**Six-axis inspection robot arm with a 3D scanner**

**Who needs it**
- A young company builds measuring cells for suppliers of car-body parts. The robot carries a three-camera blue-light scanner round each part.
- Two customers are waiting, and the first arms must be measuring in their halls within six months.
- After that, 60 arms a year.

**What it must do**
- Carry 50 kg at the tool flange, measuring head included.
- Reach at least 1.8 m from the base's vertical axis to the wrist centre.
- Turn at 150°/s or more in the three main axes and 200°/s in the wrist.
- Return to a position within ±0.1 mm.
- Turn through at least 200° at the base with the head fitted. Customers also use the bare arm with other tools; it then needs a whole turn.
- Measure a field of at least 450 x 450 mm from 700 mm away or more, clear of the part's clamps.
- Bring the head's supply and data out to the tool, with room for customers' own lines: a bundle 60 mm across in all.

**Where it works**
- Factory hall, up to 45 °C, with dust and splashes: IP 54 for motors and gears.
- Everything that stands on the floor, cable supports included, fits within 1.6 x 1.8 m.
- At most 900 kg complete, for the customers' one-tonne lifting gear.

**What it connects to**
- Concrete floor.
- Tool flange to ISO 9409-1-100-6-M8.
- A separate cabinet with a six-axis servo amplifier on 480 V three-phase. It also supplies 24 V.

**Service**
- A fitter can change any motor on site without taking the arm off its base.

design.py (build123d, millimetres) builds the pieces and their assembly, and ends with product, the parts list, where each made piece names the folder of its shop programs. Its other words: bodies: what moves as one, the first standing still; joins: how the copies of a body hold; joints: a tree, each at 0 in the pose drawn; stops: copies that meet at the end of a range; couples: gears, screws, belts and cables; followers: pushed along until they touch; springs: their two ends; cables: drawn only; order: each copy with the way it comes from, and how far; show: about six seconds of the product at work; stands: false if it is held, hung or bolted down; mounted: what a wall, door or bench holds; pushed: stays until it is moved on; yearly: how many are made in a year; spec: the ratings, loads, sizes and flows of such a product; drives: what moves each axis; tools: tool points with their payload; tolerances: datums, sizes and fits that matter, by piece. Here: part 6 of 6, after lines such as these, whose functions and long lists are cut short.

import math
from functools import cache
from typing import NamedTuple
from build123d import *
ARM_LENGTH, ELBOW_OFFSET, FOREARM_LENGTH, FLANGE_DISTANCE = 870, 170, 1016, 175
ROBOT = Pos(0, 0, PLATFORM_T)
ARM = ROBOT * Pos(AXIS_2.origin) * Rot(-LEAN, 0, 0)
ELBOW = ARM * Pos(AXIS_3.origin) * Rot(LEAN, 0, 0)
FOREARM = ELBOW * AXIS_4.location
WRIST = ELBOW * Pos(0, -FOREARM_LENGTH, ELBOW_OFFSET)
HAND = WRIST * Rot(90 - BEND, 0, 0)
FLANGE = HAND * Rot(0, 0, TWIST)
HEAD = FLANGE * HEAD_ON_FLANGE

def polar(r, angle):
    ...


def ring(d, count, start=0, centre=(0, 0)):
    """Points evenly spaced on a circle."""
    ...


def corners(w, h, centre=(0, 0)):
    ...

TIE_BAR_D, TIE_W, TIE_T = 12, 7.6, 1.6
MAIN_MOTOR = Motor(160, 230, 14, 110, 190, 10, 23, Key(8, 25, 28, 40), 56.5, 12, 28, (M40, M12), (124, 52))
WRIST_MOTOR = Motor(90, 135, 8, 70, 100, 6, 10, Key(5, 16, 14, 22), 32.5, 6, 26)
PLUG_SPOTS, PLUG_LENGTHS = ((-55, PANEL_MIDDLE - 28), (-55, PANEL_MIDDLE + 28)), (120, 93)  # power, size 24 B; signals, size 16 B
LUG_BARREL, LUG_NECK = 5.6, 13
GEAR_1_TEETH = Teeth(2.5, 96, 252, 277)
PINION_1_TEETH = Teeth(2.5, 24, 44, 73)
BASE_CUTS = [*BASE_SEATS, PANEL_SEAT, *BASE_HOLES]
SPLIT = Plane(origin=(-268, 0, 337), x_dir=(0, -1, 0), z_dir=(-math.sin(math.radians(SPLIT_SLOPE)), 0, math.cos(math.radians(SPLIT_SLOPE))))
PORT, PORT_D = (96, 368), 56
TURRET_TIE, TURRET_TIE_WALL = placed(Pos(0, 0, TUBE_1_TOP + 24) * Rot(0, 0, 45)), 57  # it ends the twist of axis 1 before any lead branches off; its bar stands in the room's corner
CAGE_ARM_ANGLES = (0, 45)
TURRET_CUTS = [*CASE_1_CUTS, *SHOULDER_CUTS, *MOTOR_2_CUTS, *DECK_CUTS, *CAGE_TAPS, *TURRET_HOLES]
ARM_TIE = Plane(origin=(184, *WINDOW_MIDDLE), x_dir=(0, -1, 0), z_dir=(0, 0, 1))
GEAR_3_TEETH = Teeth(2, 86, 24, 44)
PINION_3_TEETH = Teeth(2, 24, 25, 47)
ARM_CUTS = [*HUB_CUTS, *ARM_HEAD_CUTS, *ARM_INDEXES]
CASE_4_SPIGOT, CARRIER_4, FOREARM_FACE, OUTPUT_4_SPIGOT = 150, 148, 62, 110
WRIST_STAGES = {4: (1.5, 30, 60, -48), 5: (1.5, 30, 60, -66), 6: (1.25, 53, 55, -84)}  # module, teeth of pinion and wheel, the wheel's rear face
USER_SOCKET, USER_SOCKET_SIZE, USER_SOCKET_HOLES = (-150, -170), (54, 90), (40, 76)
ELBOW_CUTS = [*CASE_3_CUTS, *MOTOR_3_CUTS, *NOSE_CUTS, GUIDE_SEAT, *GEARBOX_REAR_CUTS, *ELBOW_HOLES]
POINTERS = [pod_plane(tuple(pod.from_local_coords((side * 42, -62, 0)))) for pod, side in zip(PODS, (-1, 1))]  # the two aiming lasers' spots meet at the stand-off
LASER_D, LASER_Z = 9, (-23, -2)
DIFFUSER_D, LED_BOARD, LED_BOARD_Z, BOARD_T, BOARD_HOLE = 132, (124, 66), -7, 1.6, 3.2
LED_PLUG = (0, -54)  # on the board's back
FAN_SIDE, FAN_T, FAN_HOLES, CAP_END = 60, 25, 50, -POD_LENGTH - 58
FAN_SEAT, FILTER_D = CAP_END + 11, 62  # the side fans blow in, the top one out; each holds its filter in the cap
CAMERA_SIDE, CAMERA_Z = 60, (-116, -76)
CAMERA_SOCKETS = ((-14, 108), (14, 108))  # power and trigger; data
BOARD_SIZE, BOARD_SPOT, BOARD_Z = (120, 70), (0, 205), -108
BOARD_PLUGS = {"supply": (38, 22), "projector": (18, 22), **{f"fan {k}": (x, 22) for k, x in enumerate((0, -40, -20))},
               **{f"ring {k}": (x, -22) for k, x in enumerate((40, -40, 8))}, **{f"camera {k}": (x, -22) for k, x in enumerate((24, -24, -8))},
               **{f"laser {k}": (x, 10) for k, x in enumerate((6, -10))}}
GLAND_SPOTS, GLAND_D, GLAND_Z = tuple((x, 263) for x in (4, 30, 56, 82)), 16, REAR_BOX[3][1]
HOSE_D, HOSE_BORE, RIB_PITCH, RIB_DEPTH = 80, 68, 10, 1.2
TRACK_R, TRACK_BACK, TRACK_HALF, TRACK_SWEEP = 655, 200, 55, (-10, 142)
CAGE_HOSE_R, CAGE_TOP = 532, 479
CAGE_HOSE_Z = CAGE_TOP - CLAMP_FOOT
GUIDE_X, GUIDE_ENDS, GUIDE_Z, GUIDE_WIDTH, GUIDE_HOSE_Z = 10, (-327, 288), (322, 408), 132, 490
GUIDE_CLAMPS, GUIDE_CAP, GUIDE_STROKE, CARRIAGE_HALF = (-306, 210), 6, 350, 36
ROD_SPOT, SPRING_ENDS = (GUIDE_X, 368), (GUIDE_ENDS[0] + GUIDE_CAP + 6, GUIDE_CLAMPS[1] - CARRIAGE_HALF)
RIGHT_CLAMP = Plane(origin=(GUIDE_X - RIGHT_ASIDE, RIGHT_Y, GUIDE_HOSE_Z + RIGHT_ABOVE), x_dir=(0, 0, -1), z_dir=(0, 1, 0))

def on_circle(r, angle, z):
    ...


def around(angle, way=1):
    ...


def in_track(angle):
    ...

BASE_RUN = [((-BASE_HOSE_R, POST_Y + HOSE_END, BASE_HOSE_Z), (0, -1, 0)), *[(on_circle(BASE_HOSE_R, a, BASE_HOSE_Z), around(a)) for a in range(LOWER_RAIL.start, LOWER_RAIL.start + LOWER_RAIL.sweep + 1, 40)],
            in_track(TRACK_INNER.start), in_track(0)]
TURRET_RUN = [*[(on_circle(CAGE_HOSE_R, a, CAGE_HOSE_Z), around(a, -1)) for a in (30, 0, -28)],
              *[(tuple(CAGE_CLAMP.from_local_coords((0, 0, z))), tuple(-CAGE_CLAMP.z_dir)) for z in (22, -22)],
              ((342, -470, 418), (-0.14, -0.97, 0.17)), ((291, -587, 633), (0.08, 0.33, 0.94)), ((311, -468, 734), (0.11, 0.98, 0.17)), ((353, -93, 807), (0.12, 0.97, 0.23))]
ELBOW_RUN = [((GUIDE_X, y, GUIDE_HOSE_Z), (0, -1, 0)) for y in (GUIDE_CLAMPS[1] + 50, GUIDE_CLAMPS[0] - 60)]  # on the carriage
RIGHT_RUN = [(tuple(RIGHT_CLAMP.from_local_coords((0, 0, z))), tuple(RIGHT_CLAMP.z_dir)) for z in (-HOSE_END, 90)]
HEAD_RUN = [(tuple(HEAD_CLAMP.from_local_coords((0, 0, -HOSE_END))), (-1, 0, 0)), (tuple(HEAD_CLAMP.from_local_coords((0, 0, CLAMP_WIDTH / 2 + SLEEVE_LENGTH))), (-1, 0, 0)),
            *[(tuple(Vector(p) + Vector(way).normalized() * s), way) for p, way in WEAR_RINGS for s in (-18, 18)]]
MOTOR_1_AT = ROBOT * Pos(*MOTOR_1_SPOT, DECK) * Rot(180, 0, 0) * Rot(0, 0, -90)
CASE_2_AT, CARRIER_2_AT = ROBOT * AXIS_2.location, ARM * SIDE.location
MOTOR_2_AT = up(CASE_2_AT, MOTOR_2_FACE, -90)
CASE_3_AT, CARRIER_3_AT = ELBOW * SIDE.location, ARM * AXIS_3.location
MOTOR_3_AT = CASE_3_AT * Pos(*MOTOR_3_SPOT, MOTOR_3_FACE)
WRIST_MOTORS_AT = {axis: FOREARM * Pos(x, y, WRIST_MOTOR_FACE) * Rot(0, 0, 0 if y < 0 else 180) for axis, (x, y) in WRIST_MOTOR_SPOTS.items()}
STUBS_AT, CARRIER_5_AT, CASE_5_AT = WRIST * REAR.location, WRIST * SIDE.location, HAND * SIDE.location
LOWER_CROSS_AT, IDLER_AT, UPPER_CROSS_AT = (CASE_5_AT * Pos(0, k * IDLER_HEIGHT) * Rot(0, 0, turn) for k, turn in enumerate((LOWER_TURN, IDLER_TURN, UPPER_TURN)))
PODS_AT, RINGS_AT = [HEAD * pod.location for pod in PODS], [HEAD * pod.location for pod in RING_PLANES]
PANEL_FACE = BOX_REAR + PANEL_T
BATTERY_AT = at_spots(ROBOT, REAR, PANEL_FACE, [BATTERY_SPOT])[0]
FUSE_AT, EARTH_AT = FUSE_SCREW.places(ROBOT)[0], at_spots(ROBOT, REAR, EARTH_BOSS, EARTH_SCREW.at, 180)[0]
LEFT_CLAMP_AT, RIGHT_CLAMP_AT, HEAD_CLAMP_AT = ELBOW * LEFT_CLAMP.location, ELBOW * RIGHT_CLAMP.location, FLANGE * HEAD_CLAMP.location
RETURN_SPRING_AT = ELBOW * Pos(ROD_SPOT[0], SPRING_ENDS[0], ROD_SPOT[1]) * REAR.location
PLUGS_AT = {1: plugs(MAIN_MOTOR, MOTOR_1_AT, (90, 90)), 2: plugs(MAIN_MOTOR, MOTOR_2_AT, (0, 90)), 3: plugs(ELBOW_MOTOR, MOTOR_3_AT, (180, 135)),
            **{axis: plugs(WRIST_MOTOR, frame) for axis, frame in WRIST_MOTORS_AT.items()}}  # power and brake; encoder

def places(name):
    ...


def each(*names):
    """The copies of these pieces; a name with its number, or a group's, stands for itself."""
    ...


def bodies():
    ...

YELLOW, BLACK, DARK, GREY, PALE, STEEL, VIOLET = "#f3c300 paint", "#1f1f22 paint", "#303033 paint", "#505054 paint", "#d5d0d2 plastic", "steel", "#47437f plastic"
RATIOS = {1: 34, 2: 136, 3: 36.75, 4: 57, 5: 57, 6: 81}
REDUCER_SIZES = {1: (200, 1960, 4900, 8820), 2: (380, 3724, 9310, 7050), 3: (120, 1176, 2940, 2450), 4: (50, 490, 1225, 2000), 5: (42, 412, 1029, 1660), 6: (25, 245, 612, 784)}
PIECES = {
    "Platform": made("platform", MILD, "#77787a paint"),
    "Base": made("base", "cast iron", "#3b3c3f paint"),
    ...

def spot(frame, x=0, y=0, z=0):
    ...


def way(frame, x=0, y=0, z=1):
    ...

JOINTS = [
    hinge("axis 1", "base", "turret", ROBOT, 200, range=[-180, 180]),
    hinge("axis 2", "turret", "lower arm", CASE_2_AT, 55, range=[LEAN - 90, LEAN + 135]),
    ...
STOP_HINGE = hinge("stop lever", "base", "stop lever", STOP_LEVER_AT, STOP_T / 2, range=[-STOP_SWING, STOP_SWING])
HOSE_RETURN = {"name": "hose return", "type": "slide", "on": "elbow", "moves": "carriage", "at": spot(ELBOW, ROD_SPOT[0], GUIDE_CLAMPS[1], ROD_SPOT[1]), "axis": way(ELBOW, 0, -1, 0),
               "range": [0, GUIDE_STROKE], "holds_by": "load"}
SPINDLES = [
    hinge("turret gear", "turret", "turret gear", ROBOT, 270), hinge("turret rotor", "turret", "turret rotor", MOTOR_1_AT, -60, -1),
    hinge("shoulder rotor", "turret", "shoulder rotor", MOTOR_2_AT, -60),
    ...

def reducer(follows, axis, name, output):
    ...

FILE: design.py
def gears(follows, drive, ratio, *between):
    return {"follows": follows, "drive": drive, "ratio": ratio, "between": list(between)}


STAGES = {1: GEAR_1_TEETH.count / PINION_1_TEETH.count, 2: 1, 3: GEAR_3_TEETH.count / PINION_3_TEETH.count, **{axis: wheel / pinion for axis, (_, pinion, wheel, _) in WRIST_STAGES.items()}}
COUPLES = [
    reducer("turret gear", 1, "Turret", "carrier"), gears("turret rotor", "turret gear", -STAGES[1], "Turret pinion-1", "Turret gear-1"),
    reducer("shoulder rotor", 2, "Shoulder", "carrier"),
    reducer("elbow gear", 3, "Elbow", "carrier"), gears("elbow rotor", "elbow gear", -STAGES[3], "Elbow pinion-1", "Elbow gear-1"),
    reducer("roll wheel", 4, "Roll", "carrier"), gears("roll rotor", "roll wheel", -STAGES[4], "Roll pinion-1", "Roll wheel-1"),
    reducer("bend input", 5, "Bend", "case"), gears("bend shaft", "bend input", 1, "Large mitre gear-1", "Large mitre gear-2"), gears("bend rotor", "bend shaft", -STAGES[5], "Bend pinion-1", "Bend wheel-1"),
    reducer("twist input", 6, "Twist", "carrier"), gears("upper cross shaft", "twist input", -1, "Small mitre gear-3", "Small mitre gear-4"),
    gears("idler", "upper cross shaft", -1, "Idler-1", "Spur gear-2"), gears("lower cross shaft", "idler", -1, "Spur gear-1", "Idler-1"),
    gears("twist shaft", "lower cross shaft", 1, "Small mitre gear-1", "Small mitre gear-2"), gears("twist rotor", "twist shaft", -STAGES[6], "Twist pinion-1", "Twist wheel-1"),
]


def drive(axis, motor, copy, torque, peak, efficiency, speed, **more):
    """Torques at the joint: the motor's, times the ratio, less the gearing's loss. The amplifier keeps both within the reducer's."""
    gain = RATIOS[axis] * STAGES[axis] * efficiency
    return {"joint": f"axis {axis}", "by": [f"{motor} motor stator-{copy}", f"{motor} motor rotor-{copy}"], "rated": min(round(torque * gain, -1), REDUCER_SIZES[axis][1]),
            "peak": min(round(peak * gain, -1), REDUCER_SIZES[axis][2]), "speed": speed, "brake": True, **more}


DRIVES = [drive(1, "Main", 1, 30, 60, 0.83, 175), drive(2, "Main", 2, 30, 67, 0.85, 175), drive(3, "Elbow", 1, 12, 22, 0.85, 175),
          drive(4, "Wrist", 1, 4, 8, 0.75, 250), drive(5, "Wrist", 2, 4, 8, 0.7, 250, **{"with": "axis 4"}), drive(6, "Wrist", 3, 4, 8, 0.62, 355, **{"with": "axis 5"})]


def large_seats(cuts):
    """The reducers' spigots need closer seats than the mill holds unasked."""
    return {"features": [{"at": spot(cut.on.location, z=cut.z - cut.way * cut.depth / 2), "d": cut.d, "size": "H7"} for cut in cuts if cut.kind == "seat" and cut.d >= CASE_4_SPIGOT]}


# ================================================================ joins and order of assembly
def pressed(name, *seats):
    return [[f"{name}-{k + 1}", seat, "press"] for k, seat in enumerate(seats)]


def ring_fits(name, ring, *seats):
    return pressed(f"{name} bearing {ring} ring", *seats)


def welded(ones, others):
    return [[one, other, "weld"] for one in each(*ones) for other in each(*others)]


CAGE_RAILS = ("Inner cage rail", "Outer cage rail", "Inner side rail", "Outer side rail")
TRACK_RAILS = ("Outer track rail", "Inner track rail")
TIES = ("Base cable tie", "Turret cable tie", "Cable tie")
JOINS = [
    *ring_fits("Turret gear", "inner", "Turret gear-1"), *ring_fits("Elbow gear", "inner", "Elbow gear-1"),
    *ring_fits("Bend wheel", "inner", "Bend wheel-1"), *ring_fits("Twist wheel", "inner", "Twist wheel-1"), *ring_fits("Twist shaft", "inner", "Twist wheel-1", "Inner stub-1"),
    *ring_fits("Neck", "inner", *each("Outer stub") * 2), *ring_fits("Cross shaft", "inner", *sorted(each("Cross shaft") * 2)),
    *ring_fits("Wrist support", "outer", "Wrist body-1"), *ring_fits("Idler", "outer", "Idler-1"),
    *pressed("Bend wheel needle bearing", "Roll reducer carrier-1"), *pressed("Twist shaft needle bearing", "Bend wheel-1", "Outer stub-1"),
    *pressed("Bend wheel seal", "Roll reducer carrier-1"), *pressed("Twist shaft seal", "Bend wheel-1", "Outer stub-1"), *pressed("Neck seal", "Centring ring-1"),
    *pressed("Turret seal", "Turret-1"), *pressed("Elbow seal", "Elbow housing-1"), *pressed("Wrist seal", "Wrist body-1"),
    *pressed("Motor plate dowel", *each("Elbow housing") * 2), *pressed("Large mitre key", "Outer stub-1"), *pressed("Small mitre key", *each("Inner stub", "Cross shaft")),
    *pressed("Spur key", *each("Cross shaft")), *welded(["Outer sleeve"], ["Outer shaft"]), *welded(["Inner sleeve"], ["Inner shaft"]),
    *pressed("Rail plug", *[rail for rail in each("Outer rail", "Inner rail", "Lower rail", *CAGE_RAILS, *TRACK_RAILS) for _ in range(2)]), *pressed("Bracket plug", "Bracket tube-1"),
    *pressed("Large dowel", *each("Platform") * 2), *pressed("Large diamond pin", *each("Turret reducer carrier", "Turret", "Turret", "Shoulder reducer carrier", "Lower arm", "Elbow housing", "Elbow housing")),
    *pressed("Small diamond pin", *each("Roll reducer carrier", "Forearm", "Wrist body", "Wrist housing", "Wrist housing", "Twist reducer carrier", "Adapter spool")),
    *pressed("Optics dowel", *each("Scanner post") * 4, *each("Optical frame") * 6, *each("Camera bridge") * 2, *each("Lower shell") * 2),
    *[[laser, "Lower shell-1", "glue"] for laser in each("Aiming laser")],
    ["User plate cap-1", "User plate-1", "snap"], *pressed("Flange dowel", "Adapter spool-1"), *pressed("Idler pin", "Wrist housing-1"),
    *pressed("Large mitre gear", "Outer stub-1", "Bend reducer input-1"), *pressed("Small mitre gear", *each("Inner stub", "Cross shaft", "Twist reducer input")), *pressed("Spur gear", *each("Cross shaft")),
    *welded(["Rail stand"], ["Outer rail"]), *welded(["Rail cradle"], ["Inner rail", "Lower rail"]), *[[a, b, "weld"] for a, b in zip(each("Rail stand"), each("Rail cradle"))],
    *welded(["Cage hoop"], CAGE_RAILS), *welded(["Cage hoop-1"], ["Cage plate"]), *welded(["Cage hoop-2"], ["Cage arm-1"]), *welded(["Cage hoop-3"], ["Cage arm-2"]),
    *welded(["Cage rung"], ["Inner side rail", "Outer side rail"]), *welded(["Track stand"], TRACK_RAILS),
    *pressed("Hose bush", *each("Hose end")), *pressed("Grommet", "Turret-1"), *[[tie, link, "tie"] for tie, link in zip(each(*TIES), each("Base", "Turret", "Lower arm", "Elbow housing", "Cable duct"))],
    *welded(["Bracket tube"], ["Bracket foot", "Bracket end"]),
    *[[f"{run} hose-1", holder, "clamp"] for run, holder in (("Base", "Hose clamp-1"), ("Turret", "Hose clamp-2"), ("Right", "Hose clamp-4"), ("Elbow", "Return carriage-1"),
                                                             ("Right", "Hose sleeve-1"), ("Head", "Hose sleeve-2"), ("Base", "Hose end-1"), ("Right", "Hose end-2"), ("Head", "Hose end-3"),
                                                             ("Head", "Hose clamp-5"), ("Head", "Wear ring-1"), ("Head", "Wear ring-2"), ("Head", "Wear ring-3"))],
]
X, Y, Z = Vector(1, 0, 0), Vector(0, 1, 0), Vector(0, 0, 1)


def first(*names):
    return {"put": each(*names)}


def put(frame, side, travel, *names):
    return {"put": each(*names), "from": way(frame, *side), "travel": travel}


def put_along(frame, moves, *names):
    return {"put": each(*names), "path": [[round(v * move.length, 3) for v in way(frame, *move)] for move in moves]}


def straight(name, travel, *numbers):
    """Screws and the like go in along their own axes; those that lie the same way share a step."""
    steps = {}
    for k, place in enumerate(places(name), 1):
        if k in numbers or not numbers:
            steps.setdefault(tuple(way(place, z=math.copysign(1, travel))), []).append(f"{name}-{k}")
    return [{"put": copies, "from": list(side), "travel": abs(travel)} for side, copies in steps.items()]


def screws(*names):
    return [step for name in names for step in straight(name, float(PIECES[name]["bought"].split("x")[-1]) + 4)]


def tucked(name, out):
    """Screws under an overhang come in from the side, then along their axes."""
    spots = places(name)
    middle, length = sum((place.position for place in spots), Vector()) / len(spots), float(PIECES[name]["bought"].split("x")[-1])
    return [put_along(Location(), [Vector(way(place)) * (length + 2), (place.position - middle).normalized() * out], f"{name}-{k}") for k, place in enumerate(spots, 1)]


def group(name, *steps):
    return {"group": name, "steps": list(steps)}


def rings(name, *numbers):
    return [f"{name} {part} ring-{k}" for k in numbers or (1,) for part in ("inner", "outer")]


def reducer_steps(name, frame, side):
    return [first(*[f"{name} reducer {part}" for part in ("case", "carrier", "input")]), put(frame, side, 60, f"{name} reducer O-ring")]


def motor_group(name, motor, k, frame, pinion=None, end="", end_number=1):
    steps = [first(*[f"{motor} motor {part}-{k}" for part in ("stator", "rotor", "encoder")]), put(frame, Z, 70, f"{motor} motor O-ring-{k}")]
    if pinion:
        steps += [put(frame, Z, 70, pinion), put(frame, Z, 50, f"{end} pinion washer-{end_number}"), put(frame, Z, 60, f"{end} pinion screw with thread lock-{end_number}")]
    return group(name, *steps)


def cartridge_group(k, frame):
    return group(f"cartridge {k} unit", first(f"Cross shaft-{k}"), put(frame, -Z, 30, *rings("Cross shaft bearing", 2 * k - 1)), put(frame, Z, 80, f"Cartridge-{k}"),
                 put(frame, Z, 35, *rings("Cross shaft bearing", 2 * k)), put(frame, X, 10, f"Small mitre key-{k + 1}", f"Spur key-{k}"), put(frame, -Z, 25, f"Small mitre gear-{k + 1}"))


def shaft_group(name):
    return group(f"{name.lower()} shaft unit", first(f"{name} shaft"), put(FOREARM, -Z, 20, f"{name} sleeve-1"), put(FOREARM, Z, 20, f"{name} sleeve-2"))


WRIST_DRIVES = (("roll", 4), ("bend", 5), ("twist", 6))
ORDER = [
    group("turret gearing", *reducer_steps("Turret", ROBOT, Z), put(ROBOT, Z, 30, "Turret gear"), *screws("Turret gear screw"), put(ROBOT, Z, 20, *rings("Turret gear bearing"))),
    group("turret tube unit", first("Turret cable tube"), put(ROBOT, Z, 180, "Turret tube O-ring")),
    group("pedestal", first("Turret"), put(ROBOT, -Z, 120, "Turret seal"), *straight("Large diamond pin", 20, 2), put(ROBOT, -Z, 130, "@turret gearing"), *screws("Turret case screw"),
          put(ROBOT, -Z, 200, "@turret tube unit"), *screws("Turret tube screw"), *straight("Large diamond pin", 20, 1), put(ROBOT, -Z, 60, "Base"), *screws("Turret carrier screw"), *straight("Eye bolt", 32)),
    group("rail guard", first("Lower rail"), put(ROBOT, -Z, 150, "Rail cradle"), put(ROBOT, Z, 60, "Inner rail"), put(ROBOT, -Z, 280, "Rail stand"), put(ROBOT, Z, 60, "Outer rail")),
    first("Platform"), *straight("Large dowel", 20), put(ROBOT, Z, 100, "@pedestal"), *tucked("Anchor screw", 160),
    put(ROBOT, Z, 25, "Stop bracket"), *screws("Stop bracket screw"), put(ROBOT, Z, 25, "Stop lever"), put(ROBOT, Z, 25, "Stop bush"), *screws("Stop pivot screw"),
    motor_group("turret motor", "Main", 1, MOTOR_1_AT, "Turret pinion", "Turret"), put_along(ROBOT, [Z * 106, SPLIT.z_dir * 400], "@turret motor"), *straight("Turret motor screw", 330),

    group("shoulder gearing", *reducer_steps("Shoulder", CASE_2_AT, -Z)), *straight("Large diamond pin", 20, 3), put(ROBOT, X, 140, "@shoulder gearing"), *screws("Shoulder case screw"),
    motor_group("shoulder motor", "Main", 2, MOTOR_2_AT), put(ROBOT, -X, 330, "@shoulder motor"), *screws("Shoulder motor screw"),
    *straight("Shoulder buffer", 30), *straight("Blanking plug", 20, 1, 2), *straight("Grease plug", 12, 1, 2, 3, 4), *straight("Large diamond pin", 20, 4),
    put(ROBOT, X, 120, "Lower arm"), *screws("Hub screw", "Hub bolt"), *straight("Large diamond pin", 20, 5),

    group("elbow gearing", *reducer_steps("Elbow", CASE_3_AT, -Z), put(ELBOW, -X, 30, "Elbow gear"), *screws("Elbow gear screw"), put(ELBOW, -X, 20, *rings("Elbow gear bearing"))),
    group("roll gearing", *reducer_steps("Roll", FOREARM, -Z), put(FOREARM, -Z, 20, "Roll wheel"), *screws("Roll wheel screw"),
          put(FOREARM, Z, 60, "Bend wheel needle bearing"), put(FOREARM, Z, 50, "Bend wheel seal")),
    group("bend wheel unit", first("Bend wheel"), put(FOREARM, Z, 120, *rings("Bend wheel bearing")), put(FOREARM, Z, 30, "Twist shaft needle bearing-1"), put(FOREARM, Z, 20, "Twist shaft seal-1")),
    group("twist wheel unit", first("Twist wheel"), put(FOREARM, Z, 170, *rings("Twist shaft bearing", 1)), put(FOREARM, -Z, 20, *rings("Twist wheel bearing"))),
    group("motor plate unit", first("Motor plate"), put(FOREARM, Z, 20, "Wave washer shim"), put(FOREARM, Z, 20, "Wave washer")),
    *[motor_group(f"{name} motor", "Wrist", k, WRIST_MOTORS_AT[axis], f"{name.title()} pinion", "Wrist", k) for k, (name, axis) in enumerate(WRIST_DRIVES, 1)],
    motor_group("elbow motor", "Elbow", 1, MOTOR_3_AT, "Elbow pinion", "Elbow"),
    group("elbow unit", first("Elbow housing"), put(ELBOW, X, 100, "Elbow seal"), *straight("Large diamond pin", 20, 6, 7), put(ELBOW, X, 160, "@elbow gearing"), *screws("Elbow case screw"),
          put(FOREARM, Z, 80, "@roll gearing"), *screws("Roll case screw"), put(FOREARM, -Z, 160, "@bend wheel unit"), put(FOREARM, -Z, 190, "@twist wheel unit"),
          put(FOREARM, -Z, 30, "Motor plate dowel"), put_along(FOREARM, [-Z * 14, Y * 240], "@motor plate unit"), *screws("Motor plate screw"),
          *[put(FOREARM, -Z, 90, f"@{name} motor") for name, _ in WRIST_DRIVES], *screws("Wrist motor screw"),
          put(ELBOW, -X, 270, "@elbow motor"), *screws("Elbow motor screw"), *straight("Grease plug", 12, 5, 6, 7, 8)),
    group("elbow tube unit", first("Elbow cable tube"), put(ELBOW, -X, 160, "Elbow tube O-ring")),
    put(ELBOW, -X, 140, "@elbow unit"), *screws("Elbow carrier screw"), put(ELBOW, X, 270, "@elbow tube unit"), *screws("Elbow tube screw"),
    put(ROBOT, X, 220, "Cable duct"), *screws("Duct screw"),

    # With all covers off, the harness is drawn in from the base, plugged and tied
    *[step for plug in ("Angled power plug", "Motor plug", "Angled motor plug", "Encoder plug", "Angled encoder plug") for step in straight(plug, -12)],
    {"put": each(*TIES), "in_place": "tied"}, put(ROBOT, Y, 110, "Earth terminal", "Earth terminal sleeve"), *screws("Earth screw"),
    group("fused plate", first("Connector plate"), put(ROBOT, -Y, 20, "Fuse holder"), *screws("Fuse holder screw")),
    put(ROBOT, Y, 30, "@fused plate"), *screws("Connector plate screw"), put(ROBOT, Y, 40, "Panel socket", "Cable plug"), put(ROBOT, Y, 40, "Signal socket", "Signal plug"), *screws("Panel socket screw"),
    put(ROBOT, Y, 30, "Battery box"), *screws("Battery box screw"), put(ROBOT, Y, 80, "Encoder cell"), put(ROBOT, Y, 30, "Battery lid"), *screws("Battery lid screw"),
    put(ROBOT, X, 300, "Grommet"), put(ROBOT, X, 30, "Duct lid"), *screws("Duct lid screw"),
    put(FOREARM, -Z, 360, "Elbow hood"), put(ELBOW, -X, 220, "Motor cover"), *screws("Hood screw"),
    put(FOREARM, Z, 30, "User plate"), *screws("User plate screw"), put(FOREARM, Z, 30, "User socket"), *screws("User socket screw"), *straight("Blanking plug", 20, 3, 4), *straight("User plate cap", 14),

    shaft_group("Inner"), put(FOREARM, Z, 30, "@inner shaft unit"), shaft_group("Outer"), put(FOREARM, Z, 600, "@outer shaft unit"),
    *straight("Small diamond pin", 14, 1), put(FOREARM, Z, 610, "Forearm"), *screws("Forearm screw"), *straight("Blanking plug", 20, 5), *straight("Small diamond pin", 14, 2), put(FOREARM, Z, 20, "Wrist O-ring"),

    group("inner stub unit", first("Inner stub"), put(STUBS_AT, Z, 55, *rings("Twist shaft bearing", 2))),
    group("stubs", first("Outer stub"), put(STUBS_AT, -Z, 25, "Twist shaft needle bearing-2"), put(STUBS_AT, -Z, 50, *rings("Neck bearing", 1)), put(STUBS_AT, Z, 65, *rings("Neck bearing", 2)),
          put(STUBS_AT, -Z, 35, "Neck shim"), put(STUBS_AT, X, 10, "Large mitre key"), put(STUBS_AT, -Z, 35, "Large mitre gear-1"), put(STUBS_AT, Z, 210, "@inner stub unit"), put(STUBS_AT, Z, 50, "Stub shim"), put(STUBS_AT, Z, 50, "Stub circlip"),
          put(STUBS_AT, Z, 45, "Twist shaft seal-2"), put_along(STUBS_AT, [X * 2, -Z * 25], "Small mitre key-1"), put(STUBS_AT, -Z, 25, "Small mitre gear-1")),
    group("centring unit", first("Centring ring"), put(STUBS_AT, Z, 20, "Neck seal")),
    group("idler unit", first("Idler"), put(HAND, X, 20, *rings("Idler bearing"))),
    group("bend gearing", *reducer_steps("Bend", CASE_5_AT, Z), put(HAND, X, 35, "Large mitre gear-2"), *straight("Reducer plug", 12, 1)),
    group("twist gearing", *reducer_steps("Twist", HAND, -Z), put(HAND, -Z, 25, "Small mitre gear-4"), *straight("Reducer plug", 12, 2)),
    cartridge_group(1, LOWER_CROSS_AT), cartridge_group(2, UPPER_CROSS_AT),
    group("wrist unit", first("Wrist body"), put(STUBS_AT, Z, 170, "@stubs"), put(STUBS_AT, Z, 90, "@centring unit"), put(HAND, X, 40, *rings("Wrist support bearing")), put(HAND, X, 30, "Wrist seal"),
          put(HAND, Z, 180, "Wrist housing"), *straight("Small diamond pin", 60, 3, 4), put(HAND, -X, 100, "@bend gearing"), *screws("Bend case screw"),
          put_along(WRIST, [X * 42, Y * 95, Z * 160], "Bend carrier screw-1"), put_along(WRIST, [X * 42, -Y * 120], "Bend carrier screw-2"), *straight("Bend carrier screw", 44, *range(3, 8)),
          put(HAND, X, 40, "Cartridge shim"), put(HAND, X, 110, "@cartridge 1 unit"), put(HAND, X, 110, "@cartridge 2 unit"), *screws("Cartridge screw"), put(HAND, X, 50, "Idler pin"),
          put(HAND, X, 30, "Spur gear"), put(HAND, X, 30, "@idler unit"), put(HAND, X, 20, "Shaft circlip"),
          put(HAND, X, 30, "Wrist cover"), *screws("Wrist cover screw"), *straight("Grease plug", 12, 9, 10),
          *straight("Small diamond pin", 14, 5), put(HAND, Z, 50, "@twist gearing"), *screws("Twist case screw"), *straight("Small diamond pin", 14, 6), put(HAND, Z, 30, "Tool flange"), *screws("Flange screw")),
    put(FOREARM, Z, 100, "@wrist unit"), *tucked("Wrist screw", 120),
    put(ROBOT, X, 30, "Arm head cover", "Arm window cover"), *screws("Head cover screw", "Window cover screw"), put(ELBOW, -X, 30, "Elbow side plate"), *screws("Side plate screw"),
    put(ROBOT, SPLIT.z_dir, 260, "Turret cover"), *screws("Turret cover screw"),

    group("top camera", first("Camera bridge"), *straight("Optics dowel", 10, 11, 12), put(PODS_AT[2], Y, 30, "Camera-3"), *straight("Camera screw", 36, 5, 6)),
    group("optics", first("Optical frame"), *straight("Optics dowel", 10, *range(5, 11)), put(HEAD, Z, 30, "Projector", "Projector window"), *screws("Projector screw"),
          put(HEAD, Z, 30, "Camera-1", "Camera-2"), *straight("Camera screw", 24, 1, 2, 3, 4), put(HEAD, Z, 80, "@top camera"), *screws("Bridge screw")),
    *[group(f"cap {k} unit", first(f"Rear cap-{k}"), put(pod, Z, 70, f"Fan filter-{k}"), put(pod, Z, 70, f"Fan-{k}"), *straight("Fan screw", 36, *range(4 * k - 3, 4 * k + 1))) for k, pod in enumerate(PODS_AT, 1)],
    group("shell unit", first("Lower shell"), *straight("Optics dowel", 10, 13, 14), *straight("Aiming laser", 30)),
    group("post unit", first("Scanner post"), *straight("Optics dowel", -10, 1, 2), *straight("Optics dowel", 10, 3, 4)),
    group("scanner", first("Scanner foot"), put(FLANGE, Z, 20, "@post unit"), *screws("Scanner post screw"), put(FLANGE, Z, 90, "@shell unit"), *screws("Neck screw"),
          put(HEAD, -Z, 30, "Supply connector", "Head connector", "Angled head connector"), put(HEAD, Z, 200, "Connector ring"),
          put(HEAD, Z, 140, "Trigger board"), *screws("Board screw"), put(HEAD, Z, 100, "@optics"), *screws("Frame screw"),
          put(HEAD, Z, 200, "Upper shell"), *straight("Front shell screw", 120), *screws("Rear shell screw"),
          *[put(pod, Z, 90, f"Camera lens-{k}", f"Camera lens window-{k}") for k, pod in enumerate(PODS_AT, 1)],
          *[put(pod, Z, 30, name) for k, pod in enumerate(PODS_AT, 1) for name in (f"LED board-{k}", f"Side diffuser-{k}" if k < 3 else "Top diffuser")], *screws("Diffuser screw"),
          *[put(pod, -Z, 30, f"@cap {k} unit") for k, pod in enumerate(PODS_AT, 1)], *straight("Cap screw", 75)),
    group("bracket", first("Bracket tube"), put(FLANGE, -Z, 20, "Bracket foot"), put(FLANGE, Y, 20, "Bracket end"), *straight("Bracket plug", 12)),
    group("spool unit", first("Adapter spool"), put(FLANGE, -Z, 20, "Flange dowel")),
    put(FLANGE, Z, 70, "Adapter plate"), put(FLANGE, Z, 60, "Adapter ring"), put(FLANGE, Z, 60, "@spool unit"), *straight("Adapter screw", 140), *straight("Small diamond pin", 14, 7),
    put(FLANGE, Z, 40, "@bracket"), *screws("Bracket screw"), put(FLANGE, Z, 60, "@scanner"), *tucked("Foot screw", 160),

    put(ROBOT, -Y, 900, "@rail guard"), *screws("Stand screw"), put(ROBOT, Z, 40, "Clamp post"), *screws("Post screw"),
    group("track", first("Track stand"), put(ROBOT, Z, 80, *TRACK_RAILS)), put_along(ROBOT, [Z * 30, Y * 600], "@track"), *straight("Track screw", 80),
    group("cage", first("Cage hoop"), put(ROBOT, -Z, 240, *CAGE_RAILS), put(ROBOT, -Z, 30, "Cage arm", "Cage rung"), put(ROBOT, Z, 30, "Cage plate")),
    put_along(ROBOT, [Z * 10, Vector(*polar(500, CAGE_ARM_ANGLES[1] / 2), 0)], "@cage"), *screws("Cage screw"), *straight("Rail plug", 12),
    group("return set", first("Guide plate"), put(ELBOW, Z, 30, "Left strap"), *screws("Left strap screw"), put(ELBOW, Z, 30, "Return unit", "Return holder", "Return cap", "Return carriage", "Return spring"), *screws("Return unit screw"),
          put(ELBOW, -X, 30, "Right strap"), *screws("Right strap screw")),
    put(ELBOW, Z, 60, "@return set"), *screws("Guide plate screw"),
    *[put(place, Y, 20, f"Hose clamp-{k}") for k, place in enumerate(places("Hose clamp"), 1)], *screws("Clamp screw"),
    *[{"put": [copy], "in_place": "threaded"} for copy in each("Base hose", "Turret hose", "Right hose", "Elbow hose", "Head hose")], *straight("Hose end", -30), *straight("Hose bush", -20), *straight("Hose sleeve", 80, 1),
    {"put": each("Hose sleeve-2", "Wear ring"), "along": "Head hose-1"},  # each is two halves that clip round the hose
]


# ================================================================ cables
def stops(body, frame, *points):
    """Points of a cable on one body, each (x, y, z) or ((x, y, z), direction)."""
    pairs = [point if len(point) == 2 else (point, None) for point in points]
    return [(body, Vector(spot(frame, *point)), side and Vector(way(frame, *side))) for point, side in pairs]


def aimed(route):
    """Gives each point without a direction the mean of the chords beside it."""
    chords = [(b[1] - a[1]).normalized() for a, b in zip(route, route[1:])]
    return [(body, point, (before + after).normalized() if side is None else side) for (body, point, side), before, after in zip(route, chords[:1] + chords, chords + chords[-1:])]


def beside(route, u, v):
    """One strand of a bundle."""
    strand, across, before = [], X, -Y
    for body, point, side in aimed(route):
        across, before = across - (before + side) * (across.dot(side) / (1 + before.dot(side))), side
        strand.append((body, point + across * u + side.cross(across) * v, side))
    return strand


def back(route):
    return [(body, point, side and -side) for body, point, side in reversed(route)]


def half_turn(start, end, toward):
    """Points and directions of a half circle that sets out toward a side."""
    middle, radius = (Vector(start) + Vector(end)) / 2, (Vector(start) - Vector(end)) / 2
    out = Vector(toward) * radius.length
    return [(tuple(middle + radius * c + out * s), tuple(out * c - radius * s)) for c, s in (polar(1, a) for a in range(0, 181, 30))]


def cable(d, finish, route):
    return {"d": d, "finish": finish, "through": [[body, [round(v, 2) for v in point], [round(v, 4) for v in side]] for body, point, side in aimed(route)]}


UP, DOWN, LEFT, RIGHT, AHEAD, ASTERN = (0, 0, 1), (0, 0, -1), (1, 0, 0), (-1, 0, 0), (0, -1, 0), (0, 1, 0)
SHEATH, GREEN, HOSE_SPAN_D = "black rubber", "#17494a rubber", HOSE_D - 2
BRANCH_Z = TURRET_TIE.origin.Z + TIE_W / 2  # the leads part above the turret's tie
TRUNK = [
    *stops("base", ROBOT, ((0, 156, 70), AHEAD), ((0, 66, 70), AHEAD), ((0, 8, 128), UP), ((0, 8, 160), UP)),
    *stops("turret", ROBOT, ((0, 8, BRANCH_Z), UP), ((0, 48, 378), ASTERN), ((42, *PORT), LEFT), ((225, *PORT), LEFT), ((295, 41, 412), (0, -0.78, 0.625)), ((295, -95, 521), (0, -0.78, 0.625)), ((262, -143, 560), (-0.88, -0.37, 0.3))),
    *stops("lower arm", ARM, ((ARM_TIE.origin.X, 0, 56), UP), ((ARM_TIE.origin.X, 0, 450), UP), ((200, 0, ARM_LENGTH - 48), UP), ((152, 0, ARM_LENGTH), RIGHT), ((130, 0, ARM_LENGTH), RIGHT)),
    *stops("elbow", ELBOW, ((-42, 0, 0), RIGHT))]
TO_WRIST_MOTORS = stops("elbow", ELBOW, ((-98, 42, 48), (0, 0.72, 0.7)), ((-98, 100, 102), (0, 0.8, 0.6)))
STRANDS = ring(24, 8)
WRIST_STRANDS = {4: (0, 1), 5: (2, 3), 6: (7, 5)}  # of each wrist motor's power and encoder leads
PINS = {1: 17, 2: 0, 3: -13, 4: -23, 5: -31, 6: -39}  # where the leads of each axis leave both sockets


def from_socket(k, across):
    """From a pin of the power socket (0) or the signal socket (1)."""
    x, z = PLUG_SPOTS[k][0] + across, -PLUG_SPOTS[k][1]
    return stops("base", ROBOT, ((x, PANEL_FACE - 16, z), AHEAD))


def into_plug(axis, k):
    plug = (MAIN_MOTOR if axis < 3 else WRIST_MOTOR).plugs[k]
    end = ((plug.reach, 0, -plug.knee), RIGHT) if axis <= 3 else ((0, 0, -plug.length), UP)
    return stops("turret" if axis < 3 else "elbow", PLUGS_AT[axis][k], end)


def turret_lead(axis, k, strand, *points):
    return [*from_socket(k, PINS[axis]), *beside(TRUNK[:4], *strand), *stops("turret", ROBOT, *points), *into_plug(axis, k)]


def wrist_lead(axis, k):
    plug = ELBOW.inverse() * PLUGS_AT[axis][k]
    loop = stops("elbow", ELBOW, ((plug.position.X - 98) / 2, 152, (plug.position.Z + 102) / 2 + 8))
    return [*from_socket(k, PINS[axis]), *beside(TRUNK + TO_WRIST_MOTORS, *STRANDS[WRIST_STRANDS[axis][k]]), *loop, *into_plug(axis, k)]


HARNESS = [
    cable(15, SHEATH, turret_lead(1, 0, (8, -24), ((8, -14, BRANCH_Z), UP), ((-17, 2, 387), (-0.66, 0.61, 0.44)), ((-46, 74, 407), (-0.04, 0.93, 0.36)), ((-42, 151, 480), UP))),
    cable(5.5, SHEATH, turret_lead(1, 1, (-19, -14), ((-19, -6, BRANCH_Z), UP), ((-55, -2, 400), (-0.1, 0.2, 0.97)), ((-46, 51, 548), UP))),
    cable(15, SHEATH, turret_lead(2, 0, (-8, -24), ((-8, -14, BRANCH_Z), UP), ((-42, -39, 396), (-0.63, -0.66, 0.4)), ((-165, -150, 465), RIGHT))),
    cable(5.5, SHEATH, turret_lead(2, 1, (19, -14), ((19, -6, BRANCH_Z), UP), ((-21, -27, 396), (-0.95, -0.1, 0.3)), (-110, -50, 470), ((-255, -50, 560), RIGHT))),
    cable(10, SHEATH, [*from_socket(0, PINS[3]), *TRUNK, *stops("elbow", ELBOW, (-130, 6, 30)), *into_plug(3, 0)]),
    cable(5.5, SHEATH, [*from_socket(1, PINS[3]), *beside(TRUNK, *STRANDS[6]), *stops("elbow", ELBOW, (-135, 22, 48), (-176, 86, 80)), *into_plug(3, 1)]),
    *[cable(d, SHEATH, wrist_lead(axis, k)) for _, axis in WRIST_DRIVES for k, d in enumerate((7, 5.5))],
    cable(7, SHEATH, [*from_socket(1, 25), *beside(TRUNK, *STRANDS[4]), *stops("elbow", ELBOW, (-110, -22, 0), ((USER_SOCKET[0], -85, 0), AHEAD), ((USER_SOCKET[0], -129, 0), AHEAD))]),
    cable(2, "red rubber", [*stops("base", BATTERY_AT, ((0, -2, 0), DOWN), (6, -10, -30)), *stops("base", FUSE_AT, ((-10, 0, 10), DOWN))]),
    cable(2, "red rubber", [*stops("base", FUSE_AT, ((-30, 0, 10), UP)), *stops("base", ROBOT, (10, 285, 92)), *back(from_socket(1, 32))]),
    cable(2, SHEATH, [*stops("base", BATTERY_AT, ((0, 2, 0), DOWN), (-45, 2, -50)), *back(from_socket(1, 36))]),
    cable(4.5, "#9fb82a rubber", [*from_socket(0, 34), *stops("base", ROBOT, (-20, 272, 133)), *stops("base", EARTH_AT, ((LUG_NECK + 5.4, 0, LUG_BARREL / 2), RIGHT))]),
]

# The dress pack's free spans, from one run of the hose to the next
BASE_STOPS, TURRET_STOPS = stops("base", ROBOT, *BASE_RUN), stops("turret", ROBOT, *TURRET_RUN)
RIGHT_STOPS, ELBOW_STOPS, HEAD_STOPS = stops("elbow", ELBOW, *RIGHT_RUN), stops("carriage", ELBOW, *ELBOW_RUN), back(stops("flange", FLANGE, *HEAD_RUN))
LOOP_ANGLE = 68  # where the hose lifts off the track
LOOP_TOP = Vector(on_circle(CAGE_HOSE_R, LOOP_ANGLE, CAGE_HOSE_Z)) + Vector(around(LOOP_ANGLE, polar(TRACK_BACK, LOOP_ANGLE)[0]))
TURN_BACK = stops("base", ROBOT, in_track(LOOP_ANGLE / 2), *half_turn(in_track(LOOP_ANGLE)[0], LOOP_TOP, around(LOOP_ANGLE)))
RISE = [*stops("lower arm", ROBOT, ((392, 290, 918), (0.02, 0.86, 0.5))), *stops("elbow", LEFT_CLAMP_AT, ((0, 0, 24), DOWN), ((0, 0, -18), DOWN))]
RESERVE_Y = RIGHT_RUN[-1][0][1] + GUIDE_STROKE / 2  # this loop gives the carriage its stroke
RESERVE = stops("elbow", ELBOW, *half_turn((RIGHT_CLAMP.origin.X, RESERVE_Y, RIGHT_CLAMP.origin.Z), (GUIDE_X, RESERVE_Y, GUIDE_HOSE_Z), ASTERN))
DROP = stops("elbow", ELBOW, ((-9, -491, 430), (-0.27, -0.6, -0.76)), ((-64, -516, 305), (-0.42, 0.27, -0.87)))
ACROSS = stops("elbow", ELBOW, ((240, -182, 258), (-0.85, -0.42, 0.3)), (130, -250, 278), ((10, -272, 292), RIGHT), (-130, -215, 345), (-390, -110, 650))
HOSE_SPANS = [cable(HOSE_SPAN_D, VIOLET, route) for route in (
    [BASE_STOPS[-1], *TURN_BACK, TURRET_STOPS[0]], [TURRET_STOPS[-1], *RISE], [RIGHT_STOPS[-1], *RESERVE, ELBOW_STOPS[0]], [ELBOW_STOPS[-1], *DROP, HEAD_STOPS[0]])]
SCANNER_ROUTE = [*BASE_STOPS, *TURN_BACK, *TURRET_STOPS, *RISE, *ACROSS, *RIGHT_STOPS, *RESERVE, *ELBOW_STOPS, *DROP, *HEAD_STOPS]
INTO_HEAD = [*[stops("flange", plug, ((0, 0, -80), UP), ((0, 0, -44), UP)) for plug in [*places("Supply connector"), *places("Head connector")]],
             stops("flange", places("Angled head connector")[0], ((30, 0, -48), RIGHT))]
SCANNER_LINES = [cable(6, GREEN, [*beside(SCANNER_ROUTE, *strand), *stops("flange", FLANGE, (x - 90, 315, 150 - x / 3)), *end]) for (x, _), strand, end in zip(GLAND_SPOTS, corners(10, 10), INTO_HEAD)]


def in_head(*points, frame=HEAD):
    return stops("flange", frame, *points)


def from_board(name):
    x, y = BOARD_PLUGS[name][0] + BOARD_SPOT[0], BOARD_PLUGS[name][1] + BOARD_SPOT[1]
    return in_head(((x, y, BOARD_Z + BOARD_T), UP), ((x, y, BOARD_Z + 24), UP))


def from_gland(k):
    return in_head(((*GLAND_SPOTS[k], GLAND_Z + 12), UP))


def to_pod(k, lane):
    """Out of the electronics box, past the frame."""
    side = (1, -1, 1)[k]
    if k < 2:
        return in_head((side * 72, 165, -16 + lane), (side * 86, 136, 2 + lane))
    return in_head((46, 165, -14 + lane), (46 + lane / 2, 139, 18), ((48 + lane / 2, 138, 66), UP))


def into_camera(k, socket):
    x, back_z = CAMERA_SOCKETS[socket]
    side = (-1, 1, 1)[k]
    return in_head((side * 50, 48, -back_z), (x + side * 12, 52, -back_z), ((x, CAMERA_SIDE / 2 + 6, -back_z), AHEAD), frame=PODS_AT[k])


RING_WAYS = (((-50, -6, -80), (-34, -22, -48)), ((-50, -6, -80), (-34, -22, -48)), ((46, -12, -90), (30, -36, -54)))
HEAD_LEADS = [
    cable(4, SHEATH, [*from_gland(0), *in_head((16, 256, -74)), *back(from_board("supply"))]),
    cable(4, SHEATH, [*from_board("projector"), *in_head((6, 205, -16), ((0, 176, -6), AHEAD))]),
    *[cable(4, SHEATH, [*from_gland(k + 1), *in_head((GLAND_SPOTS[k + 1][0] - 20, 250, -60)), *to_pod(k, 10), *into_camera(k, 1)]) for k in range(3)],
    *[cable(4, SHEATH, [*from_board(f"camera {k}"), *to_pod(k, 5), *into_camera(k, 0)]) for k in range(3)],
    *[cable(3, SHEATH, [*from_board(f"fan {k}"), *to_pod(k, -5), *in_head(((-1, 1, 1)[k] * 39, 6, -136), ((-1, 1, 1)[k] * 34, 11, -158), (((-1, 1, 1)[k] * 27, 16, FAN_SEAT + FAN_T), DOWN), frame=PODS_AT[k])]) for k in range(3)],
    *[cable(3, SHEATH, [*from_board(f"ring {k}"), *to_pod(k, 0), *in_head(*RING_WAYS[k], ((*LED_PLUG, -24), UP), ((*LED_PLUG, LED_BOARD_Z), UP), frame=RINGS_AT[k])]) for k in range(3)],
    *[cable(2.5, SHEATH, [*from_board(f"laser {k}"), *in_head((side * 62, 160, -56), (side * 84, 100, -60)), *in_head(((0, 0, LASER_Z[0]), UP), frame=HEAD * POINTERS[k].location)]) for k, side in enumerate((1, -1))],
]
CABLES = HARNESS + HOSE_SPANS + SCANNER_LINES + HEAD_LEADS

product = {
    "name": "Six-axis inspection robot arm with 3D scanner",
    "yearly": 60,
    "pieces": PIECES,
    "bodies": bodies(),
    "joins": JOINS,
    "joints": [*JOINTS, *SPINDLES, STOP_HINGE, HOSE_RETURN],
    "stops": [{"joint": joint["name"], "at": end, "between": each(*pair)} for joint, pair in ((STOP_HINGE, ("Stop lever", "Stop bracket")), (HOSE_RETURN, ("Return carriage", "Return unit"))) for end in joint["range"]],
    "springs": [{"copy": "Return spring-1", "from": ["elbow", spot(RETURN_SPRING_AT)], "to": ["carriage", spot(RETURN_SPRING_AT, z=SPRING_ENDS[1] - SPRING_ENDS[0])]}],
    "followers": [{"joint": "stop lever", "between": ["Stop lever-1", "Turret-1"], "pushed": True}],
    "couples": COUPLES,
    "drives": DRIVES,
    "tolerances": {"Base": large_seats(BASE_CUTS), "Turret": large_seats(TURRET_CUTS), "Lower arm": large_seats(ARM_CUTS), "Elbow housing": large_seats(ELBOW_CUTS),
                   "together": [["Scanner foot", "Scanner post"], ["Optical frame", "Scanner post"], ["Optical frame", "Camera bridge"]]},  # their dowel holes are reamed through the plate at assembly
    "tools": [{"on": "Tool flange-1", "at": spot(FLANGE, z=FLANGE_DISTANCE), "payload_kg": 50}],
    # Servo power: the cabinet's six-axis amplifier (480 V mains, 2.5 kW mean), 23 A (52 A for a second) to motors 1 and 2, 17 A peak to motor 3, 8 A peak to motors 4 to 6:
    #   power socket, then one cable (4 mm2 to motors 1 and 2, 1.5 mm2 to motor 3, 0.75 mm2 to the others) to each motor's large plug, with its earth core and the two 24 V 1 A leads of its brake. The cabinet fuses them, and its stop chain cuts both.
    #   The socket's earth also goes to a screw of its own in the base.
    # Encoders: 5 V 0.3 A each from the amplifier, and 6 V from the four cells, through a 0.5 A fuse, to keep their count: signal socket, then one cable to each motor's M12 plug.
    #   No power plug fits a signal socket, at the base or at a motor.
    # User signals: 24 V 2 A from the cabinet: signal socket, then one cable to the socket on the elbow.
    # Scanner: 24 V 4 A and four triggers from its computer, through the first line in the hose to the trigger board, which feeds and fires three cameras,
    #   three LED rings, the projector and two aiming lasers, and feeds three fans; the other three lines carry one camera's data each.
    #   The supply's M12 plug is Y-coded and those for data are X-coded, so that 24 V reaches no camera's data socket.
    #   On that board rings, fans and lasers each have a plug series of their own, so that no lead fits an outlet with other pins.
    "cables": CABLES,
    "order": ORDER,
    "show": [{"move": {"axis 1": -35, "axis 2": 70, "axis 3": 70, "axis 5": -45}, "seconds": 1.6},
             {"move": {"axis 1": -45, "axis 2": 104, "axis 3": 96, "axis 4": 25, "axis 5": -85, "axis 6": -25, "hose return": 250}, "seconds": 1.4}, {"light": True, "seconds": 0.3},
             {"move": {"axis 1": 35, "axis 2": 90, "axis 3": 100, "axis 4": -25, "axis 5": -80, "axis 6": 25, "hose return": 200}, "seconds": 1.6}, {"light": True, "seconds": 0.3},
             {"move": {"axis 1": 0, "axis 2": 0, "axis 3": 0, "axis 4": 0, "axis 5": 0, "axis 6": 0, "hose return": 0}, "seconds": 1.6}],
    "stands": False,
    "mounted": ["Platform-1"],
    # IP 54 is that of the arm's sealed motors and gear rooms; its covers only guard, and the scanner is vented
    "spec": {"grams": 790000, "volts": 480, "watts": 2500, "ip": 54, "ambient": 45, "mates": [["Tool flange-1", "PCD 100"]]},
}
